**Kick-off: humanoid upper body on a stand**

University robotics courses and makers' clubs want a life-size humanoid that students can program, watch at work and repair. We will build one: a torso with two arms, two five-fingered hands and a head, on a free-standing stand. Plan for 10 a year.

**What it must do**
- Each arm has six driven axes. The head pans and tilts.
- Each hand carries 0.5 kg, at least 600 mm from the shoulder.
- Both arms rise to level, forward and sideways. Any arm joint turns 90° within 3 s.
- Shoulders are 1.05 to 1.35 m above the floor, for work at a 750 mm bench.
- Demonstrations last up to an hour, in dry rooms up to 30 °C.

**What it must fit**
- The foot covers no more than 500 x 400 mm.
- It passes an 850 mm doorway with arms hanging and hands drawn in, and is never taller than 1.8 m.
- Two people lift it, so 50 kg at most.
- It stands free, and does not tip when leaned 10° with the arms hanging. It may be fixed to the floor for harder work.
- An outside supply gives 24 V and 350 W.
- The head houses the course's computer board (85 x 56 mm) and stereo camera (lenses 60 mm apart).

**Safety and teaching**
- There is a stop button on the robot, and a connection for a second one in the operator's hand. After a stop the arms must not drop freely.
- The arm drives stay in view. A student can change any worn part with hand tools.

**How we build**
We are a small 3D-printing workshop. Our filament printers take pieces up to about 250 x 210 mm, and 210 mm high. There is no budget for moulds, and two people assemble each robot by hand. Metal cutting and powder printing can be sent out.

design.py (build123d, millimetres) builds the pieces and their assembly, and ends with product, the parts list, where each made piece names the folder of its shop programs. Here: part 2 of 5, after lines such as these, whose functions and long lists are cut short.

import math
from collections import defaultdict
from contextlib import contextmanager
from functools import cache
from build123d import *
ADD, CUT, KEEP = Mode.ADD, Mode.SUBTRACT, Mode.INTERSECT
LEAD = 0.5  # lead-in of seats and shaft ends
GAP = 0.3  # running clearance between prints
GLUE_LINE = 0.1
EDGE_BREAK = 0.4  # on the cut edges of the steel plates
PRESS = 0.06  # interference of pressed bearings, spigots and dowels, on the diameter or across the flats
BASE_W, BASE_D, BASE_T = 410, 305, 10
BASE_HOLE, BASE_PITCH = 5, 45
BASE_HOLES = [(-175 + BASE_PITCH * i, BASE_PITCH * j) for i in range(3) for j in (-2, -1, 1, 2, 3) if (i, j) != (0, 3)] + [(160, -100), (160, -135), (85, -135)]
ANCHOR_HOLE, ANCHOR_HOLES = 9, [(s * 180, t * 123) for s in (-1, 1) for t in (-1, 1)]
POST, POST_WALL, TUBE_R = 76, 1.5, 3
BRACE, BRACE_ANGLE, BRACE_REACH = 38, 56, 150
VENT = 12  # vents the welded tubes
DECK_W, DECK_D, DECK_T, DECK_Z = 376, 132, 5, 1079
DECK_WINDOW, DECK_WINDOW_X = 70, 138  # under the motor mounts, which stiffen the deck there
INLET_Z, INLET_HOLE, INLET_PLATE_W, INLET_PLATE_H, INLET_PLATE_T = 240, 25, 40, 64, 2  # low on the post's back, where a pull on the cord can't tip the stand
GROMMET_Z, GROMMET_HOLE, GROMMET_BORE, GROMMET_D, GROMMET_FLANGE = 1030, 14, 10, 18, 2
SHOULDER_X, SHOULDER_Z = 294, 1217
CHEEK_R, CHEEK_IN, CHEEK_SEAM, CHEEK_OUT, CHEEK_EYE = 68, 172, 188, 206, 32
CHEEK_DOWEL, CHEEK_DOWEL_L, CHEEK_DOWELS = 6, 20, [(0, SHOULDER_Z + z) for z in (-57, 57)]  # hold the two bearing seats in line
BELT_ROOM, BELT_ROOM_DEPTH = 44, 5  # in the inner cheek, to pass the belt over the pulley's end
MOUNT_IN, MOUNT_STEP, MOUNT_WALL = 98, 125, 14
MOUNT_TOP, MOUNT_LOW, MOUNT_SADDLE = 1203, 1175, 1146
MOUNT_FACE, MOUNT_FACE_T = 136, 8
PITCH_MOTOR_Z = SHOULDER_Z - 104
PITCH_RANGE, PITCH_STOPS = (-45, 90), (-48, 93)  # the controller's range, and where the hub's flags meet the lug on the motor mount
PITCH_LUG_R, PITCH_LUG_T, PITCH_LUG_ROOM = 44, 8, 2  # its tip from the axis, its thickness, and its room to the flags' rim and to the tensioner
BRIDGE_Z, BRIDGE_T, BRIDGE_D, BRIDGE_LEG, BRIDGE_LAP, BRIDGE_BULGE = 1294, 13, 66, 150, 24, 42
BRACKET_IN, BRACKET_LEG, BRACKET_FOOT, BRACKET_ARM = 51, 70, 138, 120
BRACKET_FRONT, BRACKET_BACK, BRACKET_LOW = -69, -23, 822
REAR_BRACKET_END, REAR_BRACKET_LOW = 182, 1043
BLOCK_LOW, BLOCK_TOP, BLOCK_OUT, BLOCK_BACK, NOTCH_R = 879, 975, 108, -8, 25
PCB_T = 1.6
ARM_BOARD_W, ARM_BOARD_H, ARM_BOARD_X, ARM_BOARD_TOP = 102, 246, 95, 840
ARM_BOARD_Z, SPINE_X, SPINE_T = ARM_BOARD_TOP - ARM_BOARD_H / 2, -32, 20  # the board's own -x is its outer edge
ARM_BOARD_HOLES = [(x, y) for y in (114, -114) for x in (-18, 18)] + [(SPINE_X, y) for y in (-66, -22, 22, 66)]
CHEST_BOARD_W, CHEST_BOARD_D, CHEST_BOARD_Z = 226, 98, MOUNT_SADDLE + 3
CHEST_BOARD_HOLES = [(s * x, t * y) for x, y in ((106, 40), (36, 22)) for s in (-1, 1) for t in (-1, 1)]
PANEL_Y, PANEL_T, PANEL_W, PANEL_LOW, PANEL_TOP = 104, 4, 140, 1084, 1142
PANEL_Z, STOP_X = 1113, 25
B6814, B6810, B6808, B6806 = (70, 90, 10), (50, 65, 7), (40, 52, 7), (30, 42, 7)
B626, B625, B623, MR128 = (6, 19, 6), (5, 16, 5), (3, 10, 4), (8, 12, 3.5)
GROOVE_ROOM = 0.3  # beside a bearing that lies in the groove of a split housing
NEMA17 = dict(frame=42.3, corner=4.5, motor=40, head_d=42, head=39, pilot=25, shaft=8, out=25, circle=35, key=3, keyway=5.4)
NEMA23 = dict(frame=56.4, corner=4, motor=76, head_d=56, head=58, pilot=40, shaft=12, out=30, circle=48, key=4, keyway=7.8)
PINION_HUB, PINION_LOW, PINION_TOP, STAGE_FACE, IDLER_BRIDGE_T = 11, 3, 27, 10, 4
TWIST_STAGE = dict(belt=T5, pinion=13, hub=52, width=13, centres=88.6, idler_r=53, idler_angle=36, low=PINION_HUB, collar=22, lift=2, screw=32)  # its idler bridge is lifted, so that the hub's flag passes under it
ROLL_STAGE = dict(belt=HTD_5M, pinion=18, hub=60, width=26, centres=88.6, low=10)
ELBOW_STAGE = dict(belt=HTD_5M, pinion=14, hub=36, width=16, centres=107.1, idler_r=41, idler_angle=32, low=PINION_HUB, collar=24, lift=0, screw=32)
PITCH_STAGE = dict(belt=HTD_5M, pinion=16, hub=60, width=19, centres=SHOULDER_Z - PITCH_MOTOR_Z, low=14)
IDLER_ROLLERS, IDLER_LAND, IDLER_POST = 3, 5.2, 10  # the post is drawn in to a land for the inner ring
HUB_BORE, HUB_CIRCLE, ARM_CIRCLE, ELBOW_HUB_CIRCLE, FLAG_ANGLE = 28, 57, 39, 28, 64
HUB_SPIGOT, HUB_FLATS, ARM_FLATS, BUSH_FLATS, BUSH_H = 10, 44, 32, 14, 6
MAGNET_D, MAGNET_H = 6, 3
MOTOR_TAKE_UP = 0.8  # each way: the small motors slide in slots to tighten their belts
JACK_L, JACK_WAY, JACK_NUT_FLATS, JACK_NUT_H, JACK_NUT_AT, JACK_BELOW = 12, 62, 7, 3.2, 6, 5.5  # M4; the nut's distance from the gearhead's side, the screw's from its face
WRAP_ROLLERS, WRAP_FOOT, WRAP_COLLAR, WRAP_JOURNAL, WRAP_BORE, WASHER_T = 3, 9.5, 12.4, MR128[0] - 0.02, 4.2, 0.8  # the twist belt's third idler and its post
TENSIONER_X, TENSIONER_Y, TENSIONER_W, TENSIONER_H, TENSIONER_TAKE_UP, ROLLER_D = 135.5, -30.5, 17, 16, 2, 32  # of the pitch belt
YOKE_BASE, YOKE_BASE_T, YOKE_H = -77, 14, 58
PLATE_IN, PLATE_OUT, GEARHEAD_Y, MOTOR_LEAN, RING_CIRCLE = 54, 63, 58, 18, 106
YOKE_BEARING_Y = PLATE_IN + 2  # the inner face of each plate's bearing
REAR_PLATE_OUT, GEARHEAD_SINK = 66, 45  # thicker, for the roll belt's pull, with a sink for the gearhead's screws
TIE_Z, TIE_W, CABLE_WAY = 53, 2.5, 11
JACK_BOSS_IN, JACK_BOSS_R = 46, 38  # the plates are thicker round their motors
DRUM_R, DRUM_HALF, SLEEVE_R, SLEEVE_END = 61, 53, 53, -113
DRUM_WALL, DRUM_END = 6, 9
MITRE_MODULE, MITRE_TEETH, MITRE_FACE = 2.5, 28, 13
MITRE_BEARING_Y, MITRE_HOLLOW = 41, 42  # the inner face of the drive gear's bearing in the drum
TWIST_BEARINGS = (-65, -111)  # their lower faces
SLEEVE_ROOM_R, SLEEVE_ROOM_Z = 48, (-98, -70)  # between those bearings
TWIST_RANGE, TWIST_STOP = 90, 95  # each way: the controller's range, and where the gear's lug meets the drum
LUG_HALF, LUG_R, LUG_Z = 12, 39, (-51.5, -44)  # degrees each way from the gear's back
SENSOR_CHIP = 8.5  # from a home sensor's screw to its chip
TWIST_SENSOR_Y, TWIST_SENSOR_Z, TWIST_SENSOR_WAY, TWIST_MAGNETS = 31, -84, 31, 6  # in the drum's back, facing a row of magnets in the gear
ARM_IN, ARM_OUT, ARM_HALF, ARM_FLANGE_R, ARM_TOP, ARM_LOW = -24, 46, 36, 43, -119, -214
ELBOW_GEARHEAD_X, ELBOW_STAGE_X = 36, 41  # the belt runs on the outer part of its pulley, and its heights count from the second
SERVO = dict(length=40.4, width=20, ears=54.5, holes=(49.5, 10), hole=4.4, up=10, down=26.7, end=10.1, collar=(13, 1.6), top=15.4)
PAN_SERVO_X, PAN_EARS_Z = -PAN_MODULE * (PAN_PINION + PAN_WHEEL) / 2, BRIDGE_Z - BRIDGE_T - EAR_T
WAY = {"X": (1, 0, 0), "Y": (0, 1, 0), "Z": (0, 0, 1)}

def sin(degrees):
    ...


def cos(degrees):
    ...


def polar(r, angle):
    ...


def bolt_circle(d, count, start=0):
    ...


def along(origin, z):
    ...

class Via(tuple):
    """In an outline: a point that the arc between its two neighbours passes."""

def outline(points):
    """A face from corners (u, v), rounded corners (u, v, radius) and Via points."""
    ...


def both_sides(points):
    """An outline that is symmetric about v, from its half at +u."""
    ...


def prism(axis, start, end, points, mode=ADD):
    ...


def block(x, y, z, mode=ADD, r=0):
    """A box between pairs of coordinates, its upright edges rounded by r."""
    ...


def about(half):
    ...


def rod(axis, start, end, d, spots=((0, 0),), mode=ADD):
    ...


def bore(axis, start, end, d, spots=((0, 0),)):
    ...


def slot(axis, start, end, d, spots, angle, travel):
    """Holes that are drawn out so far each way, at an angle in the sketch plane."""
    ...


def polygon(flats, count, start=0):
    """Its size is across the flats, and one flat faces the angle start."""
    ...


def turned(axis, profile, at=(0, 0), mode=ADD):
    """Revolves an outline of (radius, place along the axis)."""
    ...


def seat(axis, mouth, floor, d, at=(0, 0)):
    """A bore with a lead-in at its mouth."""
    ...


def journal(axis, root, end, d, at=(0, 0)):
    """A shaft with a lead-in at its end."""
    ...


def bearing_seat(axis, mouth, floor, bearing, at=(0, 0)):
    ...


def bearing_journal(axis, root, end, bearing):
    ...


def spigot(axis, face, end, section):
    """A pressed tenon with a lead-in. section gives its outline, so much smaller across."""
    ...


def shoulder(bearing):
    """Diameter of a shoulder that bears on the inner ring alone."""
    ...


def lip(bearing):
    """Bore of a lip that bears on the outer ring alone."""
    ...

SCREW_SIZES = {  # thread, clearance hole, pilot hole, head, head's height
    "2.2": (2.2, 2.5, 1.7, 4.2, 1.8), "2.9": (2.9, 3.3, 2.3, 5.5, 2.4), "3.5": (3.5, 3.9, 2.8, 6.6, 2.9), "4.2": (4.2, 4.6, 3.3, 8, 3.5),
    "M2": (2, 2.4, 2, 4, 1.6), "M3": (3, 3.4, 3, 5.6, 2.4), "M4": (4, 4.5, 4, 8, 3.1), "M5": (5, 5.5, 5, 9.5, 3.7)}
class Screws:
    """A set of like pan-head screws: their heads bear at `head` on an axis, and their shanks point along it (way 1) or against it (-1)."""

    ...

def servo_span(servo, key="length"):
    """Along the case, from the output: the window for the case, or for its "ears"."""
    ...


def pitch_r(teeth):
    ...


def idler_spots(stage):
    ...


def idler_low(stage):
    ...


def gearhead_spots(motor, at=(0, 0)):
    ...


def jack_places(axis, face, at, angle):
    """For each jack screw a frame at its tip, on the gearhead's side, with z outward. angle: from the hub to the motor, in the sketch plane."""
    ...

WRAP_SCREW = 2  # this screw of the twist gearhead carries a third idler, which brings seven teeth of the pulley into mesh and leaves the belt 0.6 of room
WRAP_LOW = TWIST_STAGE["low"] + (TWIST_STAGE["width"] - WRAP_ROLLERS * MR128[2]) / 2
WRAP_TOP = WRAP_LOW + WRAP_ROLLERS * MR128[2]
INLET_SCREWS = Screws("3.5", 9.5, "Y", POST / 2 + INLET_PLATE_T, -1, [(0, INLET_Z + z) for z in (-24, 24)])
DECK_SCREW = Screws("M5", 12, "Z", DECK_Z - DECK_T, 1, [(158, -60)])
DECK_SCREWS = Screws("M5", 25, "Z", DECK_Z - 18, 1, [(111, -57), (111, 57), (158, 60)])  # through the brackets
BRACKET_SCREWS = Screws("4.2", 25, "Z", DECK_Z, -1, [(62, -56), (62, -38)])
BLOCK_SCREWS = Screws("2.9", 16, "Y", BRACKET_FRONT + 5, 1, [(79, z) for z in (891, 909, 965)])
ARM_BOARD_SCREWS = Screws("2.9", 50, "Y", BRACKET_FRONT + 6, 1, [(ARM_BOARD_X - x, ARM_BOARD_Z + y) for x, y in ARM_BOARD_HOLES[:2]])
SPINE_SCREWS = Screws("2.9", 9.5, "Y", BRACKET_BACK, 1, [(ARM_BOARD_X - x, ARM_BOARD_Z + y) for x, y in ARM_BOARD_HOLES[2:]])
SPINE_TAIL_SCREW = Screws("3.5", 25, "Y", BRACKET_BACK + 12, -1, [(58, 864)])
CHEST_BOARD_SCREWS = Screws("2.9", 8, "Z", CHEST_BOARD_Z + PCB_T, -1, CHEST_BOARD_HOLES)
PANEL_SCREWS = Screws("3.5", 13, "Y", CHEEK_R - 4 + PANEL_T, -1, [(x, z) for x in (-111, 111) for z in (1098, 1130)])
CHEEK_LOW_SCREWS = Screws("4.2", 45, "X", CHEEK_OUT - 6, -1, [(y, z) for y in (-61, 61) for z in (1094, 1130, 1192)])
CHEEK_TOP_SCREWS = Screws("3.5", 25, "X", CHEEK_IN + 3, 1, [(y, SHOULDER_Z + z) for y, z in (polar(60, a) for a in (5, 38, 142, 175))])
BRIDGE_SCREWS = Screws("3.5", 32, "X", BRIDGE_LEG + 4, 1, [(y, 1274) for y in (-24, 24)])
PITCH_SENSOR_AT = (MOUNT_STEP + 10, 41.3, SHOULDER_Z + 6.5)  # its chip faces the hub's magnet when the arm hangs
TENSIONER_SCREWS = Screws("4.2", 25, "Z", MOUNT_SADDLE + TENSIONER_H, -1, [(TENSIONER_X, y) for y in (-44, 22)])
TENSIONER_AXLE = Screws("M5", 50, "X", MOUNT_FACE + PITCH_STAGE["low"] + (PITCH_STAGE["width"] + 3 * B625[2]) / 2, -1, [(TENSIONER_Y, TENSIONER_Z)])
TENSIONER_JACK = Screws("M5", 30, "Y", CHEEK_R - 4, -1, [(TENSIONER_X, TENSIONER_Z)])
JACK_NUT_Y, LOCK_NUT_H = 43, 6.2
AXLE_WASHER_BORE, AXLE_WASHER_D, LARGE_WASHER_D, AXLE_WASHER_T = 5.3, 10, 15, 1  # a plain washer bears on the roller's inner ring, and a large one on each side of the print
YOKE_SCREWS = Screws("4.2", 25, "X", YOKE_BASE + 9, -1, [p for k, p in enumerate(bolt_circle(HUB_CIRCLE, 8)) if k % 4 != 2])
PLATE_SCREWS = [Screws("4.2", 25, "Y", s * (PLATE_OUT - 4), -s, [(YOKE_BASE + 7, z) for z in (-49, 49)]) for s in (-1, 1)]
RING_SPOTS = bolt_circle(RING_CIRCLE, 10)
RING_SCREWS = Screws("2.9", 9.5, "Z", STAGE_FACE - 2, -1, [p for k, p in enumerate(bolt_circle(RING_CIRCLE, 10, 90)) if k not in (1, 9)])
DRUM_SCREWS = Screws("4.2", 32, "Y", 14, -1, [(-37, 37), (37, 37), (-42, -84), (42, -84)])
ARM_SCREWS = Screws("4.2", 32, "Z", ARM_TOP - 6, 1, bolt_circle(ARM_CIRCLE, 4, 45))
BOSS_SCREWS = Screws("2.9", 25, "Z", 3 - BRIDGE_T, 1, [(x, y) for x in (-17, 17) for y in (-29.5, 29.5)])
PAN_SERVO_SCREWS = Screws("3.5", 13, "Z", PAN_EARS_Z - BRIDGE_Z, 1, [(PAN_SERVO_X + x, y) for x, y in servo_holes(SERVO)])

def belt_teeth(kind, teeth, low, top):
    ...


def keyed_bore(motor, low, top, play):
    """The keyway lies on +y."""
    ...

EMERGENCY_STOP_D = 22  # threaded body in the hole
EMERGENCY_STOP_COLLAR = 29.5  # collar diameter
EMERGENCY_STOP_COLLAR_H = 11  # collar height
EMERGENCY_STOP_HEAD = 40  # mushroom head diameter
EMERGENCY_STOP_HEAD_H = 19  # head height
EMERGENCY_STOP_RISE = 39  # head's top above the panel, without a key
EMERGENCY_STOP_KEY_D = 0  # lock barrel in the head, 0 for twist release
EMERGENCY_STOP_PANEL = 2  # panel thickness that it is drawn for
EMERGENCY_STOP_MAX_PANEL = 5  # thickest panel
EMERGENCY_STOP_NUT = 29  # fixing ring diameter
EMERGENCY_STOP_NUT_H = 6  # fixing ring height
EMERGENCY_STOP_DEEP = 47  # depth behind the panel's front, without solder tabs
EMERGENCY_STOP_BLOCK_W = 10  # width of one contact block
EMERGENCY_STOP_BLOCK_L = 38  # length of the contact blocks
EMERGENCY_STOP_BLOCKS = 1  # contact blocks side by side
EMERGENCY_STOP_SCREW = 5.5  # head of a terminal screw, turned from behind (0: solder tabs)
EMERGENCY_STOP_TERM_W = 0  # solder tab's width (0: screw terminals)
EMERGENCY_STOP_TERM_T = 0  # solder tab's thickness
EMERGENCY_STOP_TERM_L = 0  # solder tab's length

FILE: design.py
def make_emergency_stop_head():
    with BuildPart() as head:
        with Locations((0, 0, EMERGENCY_STOP_RISE - EMERGENCY_STOP_HEAD_H / 2)):
            Cylinder(EMERGENCY_STOP_HEAD / 2, EMERGENCY_STOP_HEAD_H)
        fillet(head.edges().group_by(Axis.Z)[-1], 0.5 * EMERGENCY_STOP_HEAD_H)
        fillet(head.edges().group_by(Axis.Z)[0], 1.5)
        with Locations((0, 0, EMERGENCY_STOP_COLLAR_H - 0.8)):
            Cylinder(0.41 * EMERGENCY_STOP_D, EMERGENCY_STOP_RISE - EMERGENCY_STOP_COLLAR_H - 2, align=(Align.CENTER, Align.CENTER, Align.MIN))
        if EMERGENCY_STOP_KEY_D:
            with Locations((0, 0, EMERGENCY_STOP_RISE - 1)):
                Cylinder(EMERGENCY_STOP_KEY_D / 2, 5, align=(Align.CENTER, Align.CENTER, Align.MIN))
            with Locations((0, 0, EMERGENCY_STOP_RISE + 4)):
                Box(2, 0.55 * EMERGENCY_STOP_KEY_D, 6, mode=Mode.SUBTRACT)  # keyway
        else:
            with BuildSketch(Plane.XY.offset(EMERGENCY_STOP_RISE)):  # arrows that show the way to turn
                for a in (0, 120, 240):
                    SlotArc(CenterArc((0, 0), 0.19 * EMERGENCY_STOP_HEAD, a, 60), 0.035 * EMERGENCY_STOP_HEAD)
                    with Locations(Location((0.19 * EMERGENCY_STOP_HEAD * math.cos(math.radians(a)), 0.19 * EMERGENCY_STOP_HEAD * math.sin(math.radians(a)), 0), (0, 0, a + 30))):
                        RegularPolygon(0.07 * EMERGENCY_STOP_HEAD, 3)
            extrude(amount=-0.7, mode=Mode.SUBTRACT)
    return head.part


def make_emergency_stop_nut():
    with BuildPart() as nut:
        with Locations((0, 0, -EMERGENCY_STOP_PANEL - EMERGENCY_STOP_NUT_H / 2)):
            Cylinder(EMERGENCY_STOP_NUT / 2, EMERGENCY_STOP_NUT_H)
            with PolarLocations(EMERGENCY_STOP_NUT / 2, 12):
                Cylinder(0.05 * EMERGENCY_STOP_NUT, EMERGENCY_STOP_NUT_H, mode=Mode.SUBTRACT)
            Cylinder(EMERGENCY_STOP_D / 2, EMERGENCY_STOP_NUT_H, mode=Mode.SUBTRACT)
    return nut.part


def make_emergency_stop_contacts():
    top = -EMERGENCY_STOP_MAX_PANEL - EMERGENCY_STOP_NUT_H - 2
    with BuildPart() as contacts:
        with Locations((0, 0, top - 3)):
            Box(EMERGENCY_STOP_COLLAR, EMERGENCY_STOP_COLLAR, 6)  # coupling on the body's end
        fillet(contacts.edges().filter_by(Axis.Z), 2)
        with Locations((0, 0, (top - 6 - EMERGENCY_STOP_DEEP) / 2)):
            with GridLocations(EMERGENCY_STOP_BLOCK_W, 0, EMERGENCY_STOP_BLOCKS, 1):
                Box(EMERGENCY_STOP_BLOCK_W - 0.3, EMERGENCY_STOP_BLOCK_L, EMERGENCY_STOP_DEEP + top - 6)
        if EMERGENCY_STOP_SCREW:
            with GridLocations(EMERGENCY_STOP_BLOCK_W, EMERGENCY_STOP_BLOCK_L, EMERGENCY_STOP_BLOCKS, 2):
                with Locations((0, 0, 8 - EMERGENCY_STOP_DEEP)):
                    Box(4.5, 12, 4.5, mode=Mode.SUBTRACT)  # the wire goes in at the block's end
            with GridLocations(EMERGENCY_STOP_BLOCK_W, EMERGENCY_STOP_BLOCK_L - 10, EMERGENCY_STOP_BLOCKS, 2):
                with Locations((0, 0, -EMERGENCY_STOP_DEEP)):
                    Cylinder(EMERGENCY_STOP_SCREW / 2 + 0.5, 6, mode=Mode.SUBTRACT)
                with Locations((0, 0, 2.2 - EMERGENCY_STOP_DEEP)):
                    Cylinder(EMERGENCY_STOP_SCREW / 2, 2.4)  # terminal screw, sunk
                with Locations((0, 0, 1 - EMERGENCY_STOP_DEEP)):
                    Box(EMERGENCY_STOP_SCREW, 1, 1.6, mode=Mode.SUBTRACT)
        else:
            with Locations((0, 0, -EMERGENCY_STOP_DEEP - EMERGENCY_STOP_TERM_L / 2)):
                with GridLocations(EMERGENCY_STOP_BLOCK_W, EMERGENCY_STOP_BLOCK_L - 1.6 * EMERGENCY_STOP_TERM_W, EMERGENCY_STOP_BLOCKS, 2):
                    Box(EMERGENCY_STOP_TERM_W, EMERGENCY_STOP_TERM_T, EMERGENCY_STOP_TERM_L)
    return contacts.part


CIRCULAR_GX_RING = 4  # pins on the circle
CIRCULAR_GX_MID = 0  # pins in the middle, 0 or 1
CIRCULAR_GX_PC = 11  # pins' circle
CIRCULAR_GX_PIND = 2.5  # pin diameter
CIRCULAR_GX_THREAD = 20  # thread, pitch 1 mm
CIRCULAR_GX_FRONT = 13  # from the panel's back to the front end
CIRCULAR_GX_FLANGE = 24  # flange diameter
CIRCULAR_GX_FT = 2.5  # flange thickness
CIRCULAR_GX_REAR = 20  # diameter behind the flange
CIRCULAR_GX_BACK = 8.5  # from the panel's back to the insert's end
CIRCULAR_GX_CUP = 5  # length of the solder cups
CIRCULAR_GX_L = 26.5  # length overall
CIRCULAR_GX_INSIDE = 17  # bore for the plug
CIRCULAR_GX_NUT = 23  # nut across flats
CIRCULAR_GX_NUTT = 2  # nut thickness


def make_circular_gx_shell():
    with BuildPart() as shell:
        with BuildSketch(Plane.XY.offset(-CIRCULAR_GX_BACK)):
            Circle(CIRCULAR_GX_REAR / 2)
        extrude(amount=CIRCULAR_GX_BACK)
        with BuildSketch(Plane.XY.offset(-CIRCULAR_GX_FT)):
            Circle(CIRCULAR_GX_FLANGE / 2)
        extrude(amount=CIRCULAR_GX_FT)
        with BuildSketch():
            Circle(CIRCULAR_GX_THREAD / 2)
        extrude(amount=CIRCULAR_GX_FRONT)
        chamfer(shell.faces().sort_by(Axis.Z)[-1].edges(), 0.4)
        Cylinder(CIRCULAR_GX_INSIDE / 2, 3 * CIRCULAR_GX_L, mode=Mode.SUBTRACT)
        with Locations((0, CIRCULAR_GX_INSIDE / 2, 0)):  # the slot for the plug's key
            Box(2.2, 1.2, CIRCULAR_GX_FRONT + 1, align=(Align.CENTER, Align.CENTER, Align.MIN), mode=Mode.SUBTRACT)
    return shell.part


def make_circular_gx_insert():
    with BuildPart() as insert:
        with Locations((0, 0, -CIRCULAR_GX_BACK)):
            Cylinder(CIRCULAR_GX_INSIDE / 2 + 0.02, CIRCULAR_GX_BACK + 1, align=(Align.CENTER, Align.CENTER, Align.MIN))
        with PolarLocations(CIRCULAR_GX_PC / 2, CIRCULAR_GX_RING, start_angle=90 + 180 / CIRCULAR_GX_RING):
            Cylinder(CIRCULAR_GX_PIND / 2 - 0.02, 3 * CIRCULAR_GX_L, mode=Mode.SUBTRACT)
        if CIRCULAR_GX_MID:
            Cylinder(CIRCULAR_GX_PIND / 2 - 0.02, 3 * CIRCULAR_GX_L, mode=Mode.SUBTRACT)
    return insert.part


def make_circular_gx_pins():
    with BuildPart() as pins:
        with BuildSketch(Plane.XY.offset(-CIRCULAR_GX_BACK - CIRCULAR_GX_CUP)) as ends:
            with PolarLocations(CIRCULAR_GX_PC / 2, CIRCULAR_GX_RING, start_angle=90 + 180 / CIRCULAR_GX_RING):
                Circle(CIRCULAR_GX_PIND / 2)
            if CIRCULAR_GX_MID:
                Circle(CIRCULAR_GX_PIND / 2)
        extrude(amount=CIRCULAR_GX_L - 2)
        chamfer(pins.faces().group_by(Axis.Z)[-1].edges(), 0.2 * CIRCULAR_GX_PIND)
        with BuildSketch(Plane.XY.offset(-CIRCULAR_GX_BACK - CIRCULAR_GX_CUP)):  # hollow ends for the solder
            with PolarLocations(CIRCULAR_GX_PC / 2, CIRCULAR_GX_RING, start_angle=90 + 180 / CIRCULAR_GX_RING):
                Circle(0.32 * CIRCULAR_GX_PIND)
            if CIRCULAR_GX_MID:
                Circle(0.32 * CIRCULAR_GX_PIND)
        extrude(amount=CIRCULAR_GX_CUP - 0.5, mode=Mode.SUBTRACT)
    return pins.part


def make_circular_gx_nut():
    with BuildPart() as nut:
        with BuildSketch(Plane.XY.offset(2)):
            RegularPolygon(CIRCULAR_GX_NUT / 2, 6, major_radius=False)
            Circle(CIRCULAR_GX_THREAD / 2 + 0.04, mode=Mode.SUBTRACT)
        extrude(amount=CIRCULAR_GX_NUTT)
    return nut.part

# ---------------------------------------------------------------- stand

BRACE_VENTS = bolt_circle(2 * (BRACE_REACH - BRACE / 2 / sin(BRACE_ANGLE)), 4)
BRACE_L = (BRACE_REACH - POST / 2 - BRACE / 2 / sin(BRACE_ANGLE)) / cos(BRACE_ANGLE)  # on its centre line
DECK_HOLES = [(s * x, y, screws.clearance) for screws in (DECK_SCREW, DECK_SCREWS, BRACKET_SCREWS) for x, y in screws.spots for s in (-1, 1)]
POST_HOLES = [(INLET_Z, INLET_HOLE), (GROMMET_Z, GROMMET_HOLE), *((z, 2.9) for _, z in INLET_SCREWS.spots)]  # height and diameter, in its back
CORNER_R = 5


def square_tube(size, start, end):
    block(about(size / 2), about(size / 2), (start, end), r=TUBE_R)
    block(about(size / 2 - POST_WALL), about(size / 2 - POST_WALL), (start, end), CUT, TUBE_R - POST_WALL)


def make_base_plate():
    with BuildPart() as plate:
        block(about(BASE_W / 2), about(BASE_D / 2), (0, BASE_T), r=CORNER_R)
        chamfer(plate.edges().filter_by(Plane.XY), EDGE_BREAK)
        bore("Z", 0, BASE_T, VENT, [(0, 0), *BRACE_VENTS])
        for d, spots in ((BASE_HOLE, BASE_HOLES), (ANCHOR_HOLE, ANCHOR_HOLES)):
            with Locations(*((x, y, BASE_T) for x, y in spots)):
                CounterSinkHole(d / 2, d / 2 + EDGE_BREAK, counter_sink_angle=90)
    return plate.part


def make_post():
    with BuildPart() as post:
        square_tube(POST, BASE_T, DECK_Z - DECK_T)
        for z, d in POST_HOLES:
            bore("Y", 0, POST, d, [(0, z)])
    return post.part


def make_inlet_plate():
    with BuildPart() as plate:
        block(about(INLET_PLATE_W / 2), about(INLET_PLATE_H / 2), (0, INLET_PLATE_T), r=CORNER_R)
        bore("Z", 0, INLET_PLATE_T, CIRCULAR_GX_THREAD + 0.2)
        bore("Z", 0, INLET_PLATE_T, INLET_SCREWS.clearance, INLET_SCREWS.moved(v=-INLET_Z).spots)
    return plate.part


def make_brace():
    """Along z, from the foot at 0 to the post."""
    foot, top = BRACE / math.tan(math.radians(BRACE_ANGLE)), BRACE * math.tan(math.radians(BRACE_ANGLE))
    with BuildPart() as brace:
        square_tube(BRACE, -BRACE, BRACE_L + BRACE)
        prism("Y", -BRACE, BRACE, [(BRACE, -foot), (BRACE, BRACE_L + top), (-BRACE, BRACE_L - top), (-BRACE, foot)], KEEP)
    return brace.part


def make_deck():
    with BuildPart() as deck:
        block(about(DECK_W / 2), about(DECK_D / 2), (0, DECK_T), r=CORNER_R)
        bore("Z", 0, DECK_T, DECK_WINDOW, [(x, 0) for x in about(DECK_WINDOW_X)])
        chamfer(deck.edges().filter_by(Plane.XY), EDGE_BREAK)
        bore("Z", 0, DECK_T, VENT)
        for x, y, d in DECK_HOLES:
            bore("Z", 0, DECK_T, d, [(x, y)])
    return deck.part


# ---------------------------------------------------------------- torso: left pieces, in the robot's frame

PITCH_AXIS, PITCH_MOTOR = (0, SHOULDER_Z), (0, PITCH_MOTOR_Z)


def cheek_slab(start, end):
    prism("X", start, end, [(-CHEEK_R, DECK_Z), (CHEEK_R, DECK_Z), (CHEEK_R, SHOULDER_Z), Via((0, SHOULDER_Z + CHEEK_R)), (-CHEEK_R, SHOULDER_Z)])
    bore("X", start, end, lip(B6814), [PITCH_AXIS])
    bore("X", start, end, CHEEK_EYE, [PITCH_MOTOR])
    bore("X", CHEEK_SEAM - CHEEK_DOWEL_L / 2, CHEEK_SEAM + CHEEK_DOWEL_L / 2 + 1, CHEEK_DOWEL - PRESS, CHEEK_DOWELS)
    CHEEK_LOW_SCREWS.holes(6)


def make_inner_cheek():
    with BuildPart() as cheek:
        cheek_slab(CHEEK_IN, CHEEK_SEAM)
        bearing_seat("X", CHEEK_IN, CHEEK_IN + B6814[2], B6814, PITCH_AXIS)
        seat("X", CHEEK_IN, CHEEK_IN + BELT_ROOM_DEPTH, BELT_ROOM, PITCH_MOTOR)
        CHEEK_TOP_SCREWS.holes(3)
        BRIDGE_SCREWS.pilots(2)
    return cheek.part


def make_outer_cheek():
    with BuildPart() as cheek:
        cheek_slab(CHEEK_SEAM, CHEEK_OUT)
        bearing_seat("X", CHEEK_OUT, CHEEK_OUT - B6814[2], B6814, PITCH_AXIS)
        CHEEK_TOP_SCREWS.pilots(6)
        BRIDGE_SCREWS.pilots(CHEEK_OUT - BRIDGE_LEG)
    return cheek.part


def pitch_lug(wall):
    """Inside the front wall, in the way of the hub's flags: one meets its upper flank and the other its lower, before the leads are wrung."""
    reach, x = max(middle + width / 2 for middle, width in PITCH_HUB.flags), CHEEK_IN - PITCH_HUB.face - PITCH_HUB.flag
    upper, lower = 90 + reach - PITCH_STOPS[0], 90 - reach - PITCH_STOPS[1]
    top, low = MOUNT_TOP - 5 - SHOULDER_Z, MOUNT_SADDLE + TENSIONER_H + PITCH_LUG_ROOM - SHOULDER_Z
    corners = [(wall, top), polar(PITCH_HUB.flag_r + PITCH_LUG_ROOM, upper), polar(PITCH_LUG_R, upper), polar(PITCH_LUG_R, lower), polar(low / sin(lower), lower), (wall, low)]
    prism("X", x, x + PITCH_LUG_T, [(y, SHOULDER_Z + z) for y, z in corners])


def make_motor_mount():
    inside, r = CHEEK_R - MOUNT_WALL, NEMA23["head_d"] / 2 + 0.6
    x, y, z = PITCH_SENSOR_AT
    with BuildPart() as mount:
        for s in (-1, 1):
            block((MOUNT_STEP, CHEEK_IN), (s * inside, s * CHEEK_R), (DECK_Z, MOUNT_TOP))
            block((MOUNT_IN, MOUNT_STEP), (s * (inside - 4), s * (CHEEK_R - 4)), (DECK_Z, MOUNT_LOW))
        block((MOUNT_IN, MOUNT_FACE + MOUNT_FACE_T), about(inside), (DECK_Z, MOUNT_SADDLE))
        block((30, MOUNT_IN + 6), about(27), (PITCH_MOTOR_Z + NEMA23["frame"] / 2 + GAP, MOUNT_SADDLE), r=3)  # lies over the motor and carries the board's middle
        block((MOUNT_STEP, x), (y - 8, inside + 6), (MOUNT_TOP - 8, SHOULDER_Z + 20))  # post for the home sensor
        pitch_lug(-inside)
        rod("Z", MOUNT_SADDLE, CHEST_BOARD_Z, 7, [p for p in CHEST_BOARD_HOLES if p[0] > 0])
        seat("X", MOUNT_IN, MOUNT_FACE, NEMA23["head_d"] + 1, PITCH_MOTOR)
        roof = [(0, 0), polar(r, 45), (r * math.tan(math.pi / 8), r)]  # a teardrop, so that the lying bore doesn't droop
        prism("X", MOUNT_IN, MOUNT_FACE, [(u, PITCH_MOTOR_Z + v) for u, v in both_sides(roof)[:-1]], CUT)
        seat("X", MOUNT_FACE, CHEEK_IN, NEMA23["pilot"] + GAP, PITCH_MOTOR)
        bore("X", MOUNT_FACE, CHEEK_IN, SCREW_SIZES["M4"][1], gearhead_spots(NEMA23, PITCH_MOTOR))
        bore("X", MOUNT_STEP, x, SCREW_SIZES["2.9"][2], [(y, z)])
        bore("X", MOUNT_STEP, MOUNT_STEP + 8, 4, [(-61, 1193)])  # spare fixing
        bore("Z", DECK_Z, DECK_Z + 10, 6, DECK_SCREW.spots + DECK_SCREWS.spots)  # heat-set inserts
        CHEEK_LOW_SCREWS.pilots()
        PANEL_SCREWS.pilots()
        CHEST_BOARD_SCREWS.pilots()
        TENSIONER_SCREWS.pilots()
        TENSIONER_JACK.holes(4)
    return mount.part


def make_tensioner():
    """About the level of its idler. It lies on the motor mount; the jack screw draws it toward +y, and two screws clamp it."""
    z, face, half = about(TENSIONER_H / 2), TENSIONER_AXLE.head - 3 * B625[2] - 2 * AXLE_WASHER_T, TENSIONER_H / 2
    x, idler = (TENSIONER_X - TENSIONER_W / 2, TENSIONER_X + TENSIONER_W / 2), (TENSIONER_Y, 0)
    with BuildPart() as bar:
        prism("Z", *z, [(x[0], -51, 3), (x[1], -51, 3), (x[1], TENSIONER_Y - 12), (face, TENSIONER_Y - half), (face, TENSIONER_Y + half), (x[1], TENSIONER_Y + 12), (x[1], 50, 2), (x[0], 50, 2)])
        bore("X", x[0], face, TENSIONER_AXLE.clearance, [idler])
        block((TENSIONER_X - 4 - GAP / 2, TENSIONER_X + 4 + GAP / 2), (JACK_NUT_Y - LOCK_NUT_H - GAP, JACK_NUT_Y), z, CUT)
        bore("Y", 30, 50, TENSIONER_JACK.clearance, [(TENSIONER_X, 0)])
        slot("Z", *z, TENSIONER_SCREWS.clearance, TENSIONER_SCREWS.spots, 90, TENSIONER_TAKE_UP)
    return bar.part


def make_tensioner_roller():
    with BuildPart() as roller:
        rod("Z", 0, 3 * B625[2], ROLLER_D)
        chamfer(roller.edges().filter_by(GeomType.CIRCLE), LEAD)
        bearing_seat("Z", 3 * B625[2], 0, B625)
    return roller.part


def make_bridge(side):
    """One half of the bridge, about the middle of its top. The halves lap under the neck; the right one holds the pan servo."""
    axis_z, leg = SHOULDER_Z - BRIDGE_Z, -31
    with BuildPart() as bridge:
        prism("Y", *about(BRIDGE_D / 2), [(-BRIDGE_LAP, 0), (CHEEK_IN, 0), (CHEEK_IN, leg), (BRIDGE_LEG, leg), (BRIDGE_LEG, -BRIDGE_T, 4), (-BRIDGE_LAP, -BRIDGE_T)])
        rod("Z", -BRIDGE_T, 0, 2 * BRIDGE_BULGE)
        block((-BRIDGE_BULGE, -BRIDGE_LAP), about(BRIDGE_BULGE), (-BRIDGE_T, 0), CUT)
        block(about(BRIDGE_LAP), about(BRIDGE_BULGE), (-BRIDGE_T / 2, 0) if side > 0 else (-BRIDGE_T, -BRIDGE_T / 2), CUT)
        bore("X", BRIDGE_LEG, CHEEK_IN, 108, [(0, axis_z)])  # clears the hub's flag
        bore("Z", -BRIDGE_T, 0, 16)
        block((8, 11), (-BRIDGE_BULGE, 3 - BRIDGE_BULGE), (-BRIDGE_T, 2 - BRIDGE_T), CUT)  # notch in its front edge
        BRIDGE_SCREWS.moved(v=-BRIDGE_Z).holes(6)
        BOSS_SCREWS.holes(3)
        if side < 0:
            mirror(about=Plane.YZ, mode=Mode.REPLACE)
            block([PAN_SERVO_X + x for x in servo_span(SERVO)], about(SERVO["width"] / 2 + GAP), (-BRIDGE_T, 0), CUT)
            PAN_SERVO_SCREWS.pilots(3)
    return bridge.part

def make_board_bracket():
    top, tongue = DECK_Z - DECK_T, BRACKET_LEG + 16
    with BuildPart() as bracket:
        prism("Y", BRACKET_FRONT, BRACKET_BACK, [
            (BRACKET_IN, BRACKET_LOW), (BRACKET_FOOT, BRACKET_LOW), (BRACKET_FOOT, ARM_BOARD_TOP + 1), (BRACKET_LEG, ARM_BOARD_TOP + 1, 8), (BRACKET_LEG, 1005),
            Via((84, 1037)), (BRACKET_ARM, top - 21), (BRACKET_ARM, top), (BRACKET_IN, top)])
        fillet(bracket.edges().filter_by(Axis.Z).group_by(Axis.X)[-1].sort_by(Axis.Y)[0], 14)
        block((BRACKET_LEG, tongue), (BRACKET_FRONT + 12, BRACKET_BACK), (BLOCK_LOW, BLOCK_TOP))
        block((POST / 2 + GAP, BRACKET_IN), (BRACKET_FRONT + 8, BRACKET_BACK), (924, 940))  # steadies it on the post
        bore("X", BRACKET_IN, BRACKET_IN + 6, 6, [(-50, 949), (-50, 917)])  # spare fixings, above and below the lug
        DECK_SCREWS.holes(20)
        BRACKET_SCREWS.pilots()
        BLOCK_SCREWS.pilots()
        ARM_BOARD_SCREWS.holes(6)
        SPINE_TAIL_SCREW.pilots()
    return bracket.part


def make_rear_bracket():
    with BuildPart() as bracket:
        prism("Z", REAR_BRACKET_LOW, DECK_Z - DECK_T, [(BRACKET_IN, -BRACKET_BACK), (REAR_BRACKET_END, -BRACKET_BACK, 14), (REAR_BRACKET_END, CHEEK_R, 3), (BRACKET_IN, CHEEK_R)])
        bore("Y", -BRACKET_BACK, 8 - BRACKET_BACK, 3, [(138, 1056)])  # spare fixing
        DECK_SCREWS.holes(20)
    return bracket.part


def make_board_spine():
    """A frame that backs the arm board, in the board's frame. Its tail reaches up behind the bracket."""
    end, inner, back = ARM_BOARD_H / 2 - 3, ARM_BOARD_W / 2 - 2, PCB_T + SPINE_T
    (x, y), = [(ARM_BOARD_X - x, z - ARM_BOARD_Z) for x, z in SPINE_TAIL_SCREW.spots]
    with BuildPart() as spine:
        prism("Z", PCB_T + 2, back, [(SPINE_X - 4, -end, 3), (inner, -end, 3), (inner, end + 4), (x + 6, end + 14), (x + 6, y + 8, 3), (x - 6, y + 8, 3), (x - 6, end, 4), (SPINE_X - 4, end, 3)])
        block((SPINE_X + 4, inner - 8), about(end - 12), (0, back), CUT, 4)
        block((x - 6, x + 6), (y - 8, y + 8), (0, PCB_T + 2), r=3)
        rod("Z", PCB_T, PCB_T + 2, 7, ARM_BOARD_HOLES)
        bore("Z", PCB_T, PCB_T + 11, SPINE_SCREWS.pilot, ARM_BOARD_HOLES)
        Screws(SPINE_TAIL_SCREW.size, SPINE_TAIL_SCREW.length, "Z", SPINE_TAIL_SCREW.head - BRACKET_BACK, -1, [(x, y)]).holes(back)
    return spine.part


def make_notched_block():
    with BuildPart() as piece:
        block((BRACKET_LEG, BLOCK_OUT), (BRACKET_FRONT, BLOCK_BACK), (BLOCK_LOW, BLOCK_TOP))
        block((BRACKET_LEG, BRACKET_LEG + 16 + GAP), (BRACKET_FRONT + 12, BLOCK_BACK), (BLOCK_LOW, BLOCK_TOP), CUT)
        block((BLOCK_OUT - 8, BLOCK_OUT), (BLOCK_BACK - 14, BLOCK_BACK), (BLOCK_LOW + 22, BLOCK_TOP), CUT)  # leaves a step low on its back
        bore("Y", BRACKET_FRONT, BLOCK_BACK, 2 * NOTCH_R, [(BLOCK_OUT + 7, 939)])
        Screws("3.5", 60, "Y", BRACKET_FRONT + 5, 1, [(99, z) for _, z in BLOCK_SCREWS.spots]).holes(5)  # spare fixings
        BLOCK_SCREWS.holes(5)
    return piece.part


def make_rear_panel():
    y, w = CHEEK_R - 4, PANEL_W / 2
    with BuildPart() as panel:
        prism("Z", PANEL_LOW, PANEL_TOP, both_sides([(w - PANEL_T, PANEL_Y - PANEL_T, 4), (w - PANEL_T, y, 8), (120, y), (120, y + PANEL_T), (w, y + PANEL_T, 4), (w, PANEL_Y, 8)]))
        bore("Y", y, PANEL_Y - EMERGENCY_STOP_PANEL, 31, [(STOP_X, PANEL_Z)])
        bore("Y", y, PANEL_Y, 22.3, [(STOP_X, PANEL_Z)])
        PANEL_SCREWS.holes()
    return panel.part


def bare_board(width, height, holes):
    with BuildPart() as board:
        block(about(width / 2), about(height / 2), (0, PCB_T))
        bore("Z", 0, PCB_T, 3.2, holes)
    return board.part


def make_arm_board():
    return bare_board(ARM_BOARD_W, ARM_BOARD_H, ARM_BOARD_HOLES)


def make_chest_board():
    return bare_board(CHEST_BOARD_W, CHEST_BOARD_D, CHEST_BOARD_HOLES)


# ---------------------------------------------------------------- belt stages, about z

PINION_SCREW = Screws("M3", 8, "Z", PINION_TOP, -1, [(0, 0)])


def make_motor_pulley(stage):
    """The shaft's key drives it through a brass bush in its hub, and a screw in the shaft's end keeps it on. The elbow's reaches past that screw, to bear its wide belt."""
    top = PINION_TOP if stage is TWIST_STAGE else ELBOW_STAGE_X - ELBOW_GEARHEAD_X + stage["low"] + stage["width"]
    with BuildPart() as pulley:
        rod("Z", PINION_LOW, PINION_HUB, stage["collar"])
        belt_teeth(stage["belt"], stage["pinion"], PINION_HUB, top)
        prism("Z", PINION_LOW, PINION_LOW + BUSH_H, polygon(BUSH_FLATS + GAP, 6), CUT)  # epoxy fills the room; it cures on the shaft, which centres both
        keyed_bore(NEMA17, PINION_LOW, NEMA17["out"], 0.2)
        PINION_SCREW.holes(top - PINION_TOP)
    return pulley.part


def make_pulley_bush():
    """Its keyway lies on +x."""
    with BuildPart() as bush:
        prism("Z", 0, BUSH_H, polygon(BUSH_FLATS, 6, 90))
        bore("Z", 0, BUSH_H, NEMA17["shaft"])
        block((0, NEMA17["keyway"]), about(NEMA17["key"] / 2), (0, BUSH_H), CUT)
    return bush.part


def make_idler_spacer():
    """The third idler's post. Its foot stands on the gearhead, its collar on the plate, and its journal carries the bearings, so that the screw only pulls."""
    web, low, top, r = PLATE_OUT - GEARHEAD_Y, WRAP_LOW, WRAP_TOP, WRAP_JOURNAL / 2
    with BuildPart() as post:
        turned("Z", [(0, 0), (WRAP_FOOT / 2, 0), (WRAP_FOOT / 2, web), (WRAP_COLLAR / 2, web), (WRAP_COLLAR / 2, PINION_HUB), (shoulder(MR128) / 2, PINION_HUB), (shoulder(MR128) / 2, low),
                     (r, low), (r, top - 0.3), (r - 0.3, top), (0, top)])
        bore("Z", 0, top, WRAP_BORE)
    return post.part


def shaft_end(axis, face, way, flats):
    """An eight-sided spigot, on a shaft that ends at face and points along the axis (way 1) or against it (-1)."""
    spigot(axis, face, face + way * HUB_SPIGOT, lambda less: polygon(flats - less, 8))


def shaft_socket(face, way, flats):
    prism("Z", face, face + way * (HUB_SPIGOT + 0.5), polygon(flats, 8), CUT)


class Hub:
    """A toothed hub. z = 0 is its nose, which clamps a bearing's inner ring and is pressed onto the spigot of its shaft.
    Flags (middle, width) and magnets are told in degrees from +y. A wide hub has a dish in its face."""

    def __init__(self, stage, bearing, nose, bore_d, flats, circle, screw, flag=0, overhang=0, width=None, flags=(), magnets=(), magnet_r=0, dish=0):
        self.belt, self.teeth, self.bearing, self.nose, self.bore_d, self.flats, self.circle = stage["belt"], stage["hub"], bearing, nose, bore_d, flats, circle
        self.flag, self.flags, self.flag_r, self.dish = flag, flags, round(pitch_r(self.teeth)) + overhang, dish
        self.face = nose + (width or stage["width"])
        self.screws = Screws(*screw, "Z", self.face - (dish or 3.5), -1, bolt_circle(circle, 4, 45))
        self.magnets = [polar(magnet_r, 90 + angle) for angle in magnets]


# A left or a right pitch or roll hub has a magnet in its first pocket only. It faces the home sensor when the arm hangs.
ROLL_MAGNET_R, DISH_WALL = 40, 9
ONE_FLAG = ((0, FLAG_ANGLE),)
PITCH_HUB = Hub(PITCH_STAGE, B6814, 2, HUB_BORE, HUB_FLATS, HUB_CIRCLE, ("3.5", 32), 9, 4, 20, flags=((-45, FLAG_ANGLE), (45, FLAG_ANGLE)), magnets=(70, -70), magnet_r=44)
TWIST_HUB = Hub(TWIST_STAGE, B6814, 3, HUB_BORE, HUB_FLATS, HUB_CIRCLE, ("3.5", 25), 2, 5, flags=ONE_FLAG)
ROLL_HUB = Hub(ROLL_STAGE, B6814, 2, HUB_BORE, HUB_FLATS, HUB_CIRCLE, ("3.5", 25), magnets=(-MOTOR_LEAN, MOTOR_LEAN), magnet_r=ROLL_MAGNET_R, dish=15)
ELBOW_HUB = Hub(ELBOW_STAGE, B6808, 5, 12, 22, ELBOW_HUB_CIRCLE, ("2.9", 32), 4, 4, flags=ONE_FLAG)


def make_hub(hub):
    r, top, floor = hub.flag_r, hub.face + hub.flag, hub.face - hub.dish
    spare = [polar(hub.circle / 2, angle) for angle in (0, 180, 270)]
    with BuildPart() as wheel:
        rod("Z", 0, hub.nose, shoulder(hub.bearing))
        belt_teeth(hub.belt, hub.teeth, hub.nose, hub.face)
        if hub.dish:
            seat("Z", hub.face, floor, 2 * (r - DISH_WALL))
            rod("Z", floor, hub.face, MAGNET_D + 3.5, hub.magnets)
        else:
            bore("Z", 0, hub.face, hub.screws.clearance, spare)
            for at in spare:
                turned("Z", [(0, hub.face), (hub.screws.clearance / 2 + 1.2, hub.face), (0, hub.face - hub.screws.clearance / 2 - 1.2)], at, CUT)  # countersink
        for middle, width in hub.flags:
            ends = (90 + middle - width / 2, 90 + middle + width / 2)
            prism("Z", hub.face, top, [polar(3, ends[0]), polar(r, ends[0]), Via(polar(r, 90 + middle)), polar(r, ends[1]), polar(3, ends[1])])
        seat("Z", top - hub.dish, 0, hub.bore_d)
        shaft_socket(0, 1, hub.flats)
        hub.screws.holes(top)
        if hub.magnets:
            bore("Z", top - MAGNET_H, top, MAGNET_D + GLUE_LINE, hub.magnets)
    return wheel.part


def bridge_low(stage):
    return stage["low"] + stage["width"] + 0.5 + stage["lift"]


def idler_screws(stage):
    return Screws("2.9", stage["screw"], "Z", bridge_low(stage) + 2, -1, idler_spots(stage))


def make_idler_bridge(stage):
    r, half, low, idler = stage["idler_r"], stage["idler_angle"], bridge_low(stage), idler_low(stage) + IDLER_ROLLERS * B623[2]
    width = r - pitch_r(stage["hub"]) - (7 if stage is ELBOW_STAGE else 2)
    with BuildPart() as bridge:
        with BuildSketch(Plane.XY.offset(low)):
            SlotArc(Edge.make_circle(r, start_angle=90 - half, end_angle=90 + half), 2 * width)
        extrude(amount=IDLER_BRIDGE_T)
        rod("Z", idler, low, IDLER_LAND, idler_spots(stage))
        if stage["lift"]:
            rod("Z", idler + 2, low, IDLER_POST, idler_spots(stage))
        idler_screws(stage).holes(2)
    return bridge.part


def gearhead_mount(axis, mouth, face, out, at, angle):
    """Recess, pilot and screw holes for a small motor, all drawn out along its belt. The jack screws' nuts go into their pockets from the recess.
    The gearhead's screws are set snug before the belt goes on; the jacks then slide the motor under them, and carry the belt's pull."""
    slot(axis, mouth, face, NEMA17["head_d"] + 2 * GAP, [at], angle, MOTOR_TAKE_UP)
    slot(axis, face, out, NEMA17["pilot"] + GAP, [at], angle, MOTOR_TAKE_UP)
    slot(axis, face, out, SCREW_SIZES["M4"][1], gearhead_spots(NEMA17, at), angle, MOTOR_TAKE_UP)
    with BuildPart(mode=Mode.PRIVATE) as pocket:
        prism("Z", -2, JACK_NUT_AT + JACK_NUT_H, polygon(JACK_NUT_FLATS + GAP, 6))
        rod("Z", 0, JACK_WAY, SCREW_SIZES["M4"][1])
    with Locations(*jack_places(axis, face, at, angle)):
        add(pocket.part, mode=CUT)


# ---------------------------------------------------------------- shoulder: left pieces, about its centre

def make_pitch_shaft():
    start, face = CHEEK_IN - SHOULDER_X, CHEEK_OUT - SHOULDER_X
    with BuildPart() as shaft:
        bearing_journal("X", face, start, B6814)
        shaft_end("X", start, -1, HUB_FLATS)
        rod("X", face, face + 2, shoulder(B6814))
        rod("X", face + 2, YOKE_BASE, 100)
        seat("X", YOKE_BASE, YOKE_BASE - 3, 40 + GAP)
        bore("X", start - HUB_SPIGOT, YOKE_BASE, HUB_BORE)
        YOKE_SCREWS.pilots()
        bore("X", start, start + 18, PITCH_HUB.screws.pilot, PITCH_HUB.screws.spots)
    return shaft.part


def make_yoke_base():
    face = YOKE_BASE + YOKE_BASE_T
    with BuildPart() as base:
        block((YOKE_BASE, face), about(PLATE_IN), about(YOKE_H))
        block((YOKE_BASE + 2, face - 2), about(PLATE_IN + 2.5), about(35))  # tongues for the plates
        journal("X", YOKE_BASE, YOKE_BASE - 2.5, 40)
        bore("X", YOKE_BASE - 3, face, HUB_BORE)
        prism("Y", *about(CABLE_WAY), [(face, 0), (face, YOKE_H), (YOKE_BASE + 4, YOKE_H), (YOKE_BASE + 4, 16), (YOKE_BASE, 8), (YOKE_BASE, 0)], CUT)  # the leads' way, eased where they turn into it
        for s in (-1, 1):  # for the tie that grips the leads
            block((YOKE_BASE, face), (s * (CABLE_WAY - GAP), s * (CABLE_WAY + 1 + GAP)), (TIE_Z - TIE_W / 2 - GAP, TIE_Z + TIE_W / 2 + GAP), CUT)
        YOKE_SCREWS.holes(6)
        for screws in PLATE_SCREWS:
            screws.pilots()
    return base.part


def yoke_motor(s):
    """Of the front (-1) or the rear plate (1): the motor's place and the angle of its belt."""
    return polar((ROLL_STAGE if s > 0 else TWIST_STAGE)["centres"], 90 + s * MOTOR_LEAN), 90 + s * MOTOR_LEAN


def yoke_plate(s, out, ear):
    """What the front (-1) and the rear plate (1) share."""
    motor, angle = yoke_motor(s)
    edge = [(YOKE_BASE - 2, -YOKE_H, 8), (-DRUM_R * cos(72), -YOKE_H), Via(polar(DRUM_R, -45)), polar(DRUM_R, 25), *ear, (YOKE_BASE - 2, YOKE_H, 8)]
    prism("Y", s * JACK_BOSS_IN, s * PLATE_IN, edge)
    rod("Y", s * JACK_BOSS_IN, s * PLATE_IN, 2 * JACK_BOSS_R, [motor], KEEP)
    bore("Y", s * JACK_BOSS_IN, s * PLATE_IN, 2 * DRUM_R + 4)
    prism("Y", s * PLATE_IN, s * out, edge)
    block((YOKE_BASE + 2 - 0.15, YOKE_BASE + YOKE_BASE_T - 2 + 0.15), (s * PLATE_IN, s * (PLATE_IN + 3)), about(35.15), CUT)
    gearhead_mount("Y", s * JACK_BOSS_IN, s * GEARHEAD_Y, s * PLATE_OUT, motor, angle)
    bore("Y", s * PLATE_IN, s * out, lip(B6814))
    bearing_seat("Y", s * out, s * YOKE_BEARING_Y, B6814)
    PLATE_SCREWS[s > 0].holes(out - PLATE_IN)


def make_front_plate():
    motor, angle = yoke_motor(-1)
    with BuildPart() as plate:
        yoke_plate(-1, PLATE_OUT, [(54, 112, 16), (4, 112, 18), (-34, YOKE_H + 3, 20)])
        slot("Y", -PLATE_OUT, -GEARHEAD_Y, WRAP_FOOT + 2 * GAP, [gearhead_spots(NEMA17, motor)[WRAP_SCREW]], angle, MOTOR_TAKE_UP)  # for the foot of the third idler's post
        bore("Y", -PLATE_OUT, -PLATE_IN, RING_SCREWS.pilot, RING_SPOTS)
    return plate.part


def on_roll_stage(r, aside=0):
    """(x, z) of a place that lies so far from the roll axis toward the roll motor, and so far to the outer side."""
    return r * cos(90 + MOTOR_LEAN) + aside * cos(MOTOR_LEAN), r * sin(90 + MOTOR_LEAN) + aside * sin(MOTOR_LEAN)


SENSOR_Y, SENSOR_POST_T, SENSOR_LEG_D = 100, 6, 9
SENSOR_AT, SENSOR_EYE = on_roll_stage(ROLL_MAGNET_R + SENSOR_CHIP), on_roll_stage(65)
SENSOR_TAB_X, SENSOR_TAB_Z, SENSOR_TAB_EYE = (24, 37), (76, 98), (31, 89)  # the sensor's lead passes both eyes, clear of the belt
SENSOR_POST_SCREWS = Screws("2.9", 50, "Y", SENSOR_Y + SENSOR_POST_T, -1, [on_roll_stage(56, aside) for aside in (-14, 14)])


def make_rear_plate():
    motor, angle = yoke_motor(1)
    with BuildPart() as plate:
        yoke_plate(1, REAR_PLATE_OUT, [(34, YOKE_H - 4, 30), (8, YOKE_H + 3, 6), (8, 112, 26), (-56, 112, 26), (-56, YOKE_H, 6)])
        slot("Y", PLATE_OUT, REAR_PLATE_OUT, GEARHEAD_SINK, [motor], angle, MOTOR_TAKE_UP)
        SENSOR_POST_SCREWS.pilots(1)
    return plate.part


def make_sensor_post():
    """Its two legs stand inside the roll belt's loop, and it holds the home sensor over the hub's rim."""
    back, (x0, x1), (z0, z1) = SENSOR_Y + SENSOR_POST_T, SENSOR_TAB_X, SENSOR_TAB_Z
    with BuildPart() as post:
        prism("Y", SENSOR_Y, back, [(*on_roll_stage(71, -20), 4), (*on_roll_stage(50, -20), 4), (*on_roll_stage(35, -8), 2), (*on_roll_stage(35, 8), 2), (x0, 54), (x1, z0), (x1, z1), (x0, z1), (x0 - 12, z0)])
        rod("Y", REAR_PLATE_OUT, SENSOR_Y, SENSOR_LEG_D, SENSOR_POST_SCREWS.spots)
        bore("Y", SENSOR_Y, back, 6, [SENSOR_EYE, SENSOR_TAB_EYE])
        bore("Y", SENSOR_Y, back, SCREW_SIZES["2.9"][2], [SENSOR_AT])
        SENSOR_POST_SCREWS.holes()
    return post.part


def make_bearing_ring_cover():
    """Holds the drive gear's bearing in the front plate and carries the idlers, whose screws bite right up to the bearings."""
    back, posts, top = PLATE_OUT - GEARHEAD_Y, idler_spots(TWIST_STAGE), idler_low(TWIST_STAGE)
    with BuildPart() as ring:
        turned("Z", [(0, back), (DRUM_R, back), (DRUM_R, STAGE_FACE - 2), (DRUM_R - 2, STAGE_FACE), (0, STAGE_FACE)])
        rod("Z", STAGE_FACE, top - 0.5, IDLER_POST, posts)
        rod("Z", STAGE_FACE, top, IDLER_LAND, posts)
        bore("Z", back, STAGE_FACE, lip(B6814))
        seat("Z", back, YOKE_BEARING_Y + B6814[2] - GEARHEAD_Y, B6814[1])
        bore("Z", back, top, RING_SCREWS.pilot, posts)
        RING_SCREWS.holes(3)
    return ring.part


MITRE_ROOM_R, MITRE_ROOM_FLOOR = LUG_R + 1, LUG_Z[0] - 0.5


def drum_half(s):
    """What the front (-1) and the rear half (1) share: the drum, the sleeve below it, the grooves for the twist bearings and the room between them.
    The arm hangs on the upper groove's floor, and that bearing has room above it. The lower bearing floats, with room both ways."""
    rod("Y", 0, s * DRUM_HALF, 2 * DRUM_R)
    prism("Z", SLEEVE_END, 0, [(SLEEVE_R - 0.1, 0), Via((0, s * (SLEEVE_R - 0.1))), (0.1 - SLEEVE_R, 0)])
    bore("Y", 0, s * (DRUM_HALF - DRUM_END), 2 * (DRUM_R - DRUM_WALL))
    rod("Y", 0, s * (DRUM_HALF - DRUM_END), 13, DRUM_SCREWS.spots[:2])
    upper, lower, inside = *TWIST_BEARINGS, lip(B6810) / 2
    turned("Z", [(0, -20), (MITRE_ROOM_R, -20), (MITRE_ROOM_R, MITRE_ROOM_FLOOR), (inside, MITRE_ROOM_FLOOR - 3), (inside, SLEEVE_END), (0, SLEEVE_END)], mode=CUT)
    bore("Z", upper, upper + B6810[2] + GROOVE_ROOM, B6810[1])
    bore("Z", lower - GROOVE_ROOM, lower + B6810[2] + GROOVE_ROOM, B6810[1])
    x = DRUM_SCREWS.spots[-1][0] - 7  # leaves a wall round the screws
    y = s * math.sqrt(SLEEVE_ROOM_R ** 2 - x ** 2)
    prism("Z", *SLEEVE_ROOM_Z, [(x, 0), (x, y), Via((0, s * SLEEVE_ROOM_R)), (-x, y), (-x, 0)], CUT)


def sector(inner, outer, start, end):
    middle = (start + end) / 2
    return [polar(inner, start), polar(outer, start), Via(polar(outer, middle)), polar(outer, end), polar(inner, end), Via(polar(inner, middle))]


def make_drum_front():
    """Carries the drive gear in a bearing, and has the two stops for the twist gear's lug."""
    with BuildPart() as half:
        drum_half(-1)
        rod("Y", -MITRE_BEARING_Y, DRUM_END - DRUM_HALF, B6814[1] + 10)
        bore("Y", -MITRE_BEARING_Y, -DRUM_HALF, lip(B6814))
        bearing_seat("Y", -MITRE_BEARING_Y, -MITRE_BEARING_Y - B6814[2], B6814)
        for s in (-1, 1):
            face = 90 + s * (TWIST_STOP + LUG_HALF)
            prism("Z", MITRE_ROOM_FLOOR - 3, LUG_Z[1], sector(lip(B6810) / 2 + 0.5, MITRE_ROOM_R + 2, face, face + s * 2 * LUG_HALF))
        DRUM_SCREWS.pilots()
    return half.part


def make_drum_rear():
    """Its trunnion carries the roll hub. The twist's home sensor stands in its sleeve, and that sensor's lead passes behind the upper bearing."""
    end = YOKE_BEARING_Y + B6814[2]
    with BuildPart() as half:
        drum_half(1)
        rod("Y", DRUM_HALF, YOKE_BEARING_Y, shoulder(B6814))
        bearing_journal("Y", YOKE_BEARING_Y, end, B6814)
        shaft_end("Y", end, 1, HUB_FLATS)
        seat("Y", end + HUB_SPIGOT, 30, HUB_BORE)
        bore("Y", end, DRUM_HALF - 2, ROLL_HUB.screws.pilot, ROLL_HUB.screws.spots)
        block(about(19), (TWIST_SENSOR_Y, SLEEVE_ROOM_R + 1), (TWIST_SENSOR_Z - 7, TWIST_SENSOR_Z + 7))
        for s in (-1, 1):  # for a left and for a right arm
            bore("Y", TWIST_SENSOR_Y, TWIST_SENSOR_Y + 8, SCREW_SIZES["2.9"][2], [(s * SENSOR_CHIP, TWIST_SENSOR_Z)])
            slot("Z", TWIST_SENSOR_Z + 7, -30, 5, [(s * TWIST_SENSOR_WAY, TWIST_SENSOR_WAY)], -s * 45, 2)
        DRUM_SCREWS.holes(DRUM_HALF)
    return half.part


def involute_teeth(module, teeth, virtual, backlash, project, phase=0):
    """An outline with a tooth on +y, or a gap if phase is 0.5. project turns (radius, half angle) of the virtual spur gear into this gear's."""
    r = module * virtual / 2
    base, rise = r * cos(20), lambda a: math.tan(a) - a
    half = lambda at: math.degrees((math.pi * module - backlash) / 4 / r + rise(math.radians(20)) - rise(math.acos(min(base / at, 1))))
    root, mid, tip = (project(at, half(at)) for at in (r - 1.25 * module, r, r + module))
    return [p for a in (90 + 360 * (k + phase) / teeth for k in range(teeth)) for p in (
        polar(root[0], a - root[1]), Via(polar(mid[0], a - mid[1])), polar(tip[0], a - tip[1]), polar(tip[0], a + tip[1]), Via(polar(mid[0], a + mid[1])), polar(root[0], a + root[1]))]


def mitre_gear(bearing, journal_start, end, flats, phase):
    """Its apex is the origin and its hollow shaft points to +z. Its spigot is pressed into the twist hub or the upper arm."""
    r = MITRE_MODULE * MITRE_TEETH / 2
    cone, toe = r / cos(45), r - MITRE_FACE * cos(45)
    heel = involute_teeth(MITRE_MODULE, MITRE_TEETH, MITRE_TEETH / cos(45), 0.4, lambda at, angle: (at * cos(45) * r / (r - (at - cone) * sin(45)), angle / cos(45)), phase)
    section = lambda z: Plane.XY.offset(z) * outline([type(p)((p[0] * z / r, p[1] * z / r)) for p in heel])
    loft([section(toe - 3), section(r + 4)], ruled=True)
    turned("Z", [(0, toe + 2), (toe - 2, toe + 2), (toe + 2.5, toe - 2.5), (r + 3, r - 3), (r - 3.5, r + 3.5), (0, r + 3.5)], mode=KEEP)
    rod("Z", r + 3.5, journal_start, shoulder(bearing))
    bearing_journal("Z", journal_start, end, bearing)
    shaft_end("Z", end, 1, flats)
    bore("Z", 0, end + HUB_SPIGOT, HUB_BORE)


def make_drive_mitre():
    end = YOKE_BEARING_Y + B6814[2]
    with BuildPart() as gear:
        mitre_gear(B6814, MITRE_BEARING_Y, end, HUB_FLATS, 0)
        turned("Z", [(0, 0), (MITRE_HOLLOW / 2, 0), (MITRE_HOLLOW / 2, end - 12), (HUB_BORE / 2, end - 4), (0, end - 4)], mode=CUT)
        bore("Z", end - 16, end, TWIST_HUB.screws.pilot, bolt_circle(HUB_CIRCLE, 8))
    return gear.part


def twist_magnet(k):
    """In the twist gear: a frame on the floor of the kth pocket from its back, with z outward."""
    return Rot(0, 0, k * TWIST_STOP / (TWIST_MAGNETS - 1)) * along((0, B6810[0] / 2 - GAP - MAGNET_H, -TWIST_SENSOR_Z), WAY["Y"])


def make_twist_mitre():
    """Its lug stops the arm just past each end of the range. A left or a right gear has magnets to one side only: they hold the home sensor on
    from the middle of the range to one stop, so that the controller knows which way home lies wherever the arm has come to rest."""
    end = -TWIST_BEARINGS[1]
    with BuildPart() as gear:
        mitre_gear(B6810, -TWIST_BEARINGS[0] - B6810[2], end, ARM_FLATS, 0.5)
        prism("Z", -LUG_Z[1], -LUG_Z[0], sector(B6810[0] / 2, LUG_R, 90 - LUG_HALF, 90 + LUG_HALF))
        with Locations(*(twist_magnet(k) for k in range(1 - TWIST_MAGNETS, TWIST_MAGNETS))):
            Cylinder((MAGNET_D + GLUE_LINE) / 2, 2 * MAGNET_H, align=(Align.CENTER, Align.CENTER, Align.MIN), mode=CUT)
        bore("Z", end - 20, end, ARM_SCREWS.pilot, ARM_SCREWS.spots)
    return gear.part


# ---------------------------------------------------------------- upper arm (about the shoulder's centre) and elbow (about its axis)

JUNCTION_AT, JUNCTION_WAY = (ARM_OUT, -25, -158), (-17, -186)
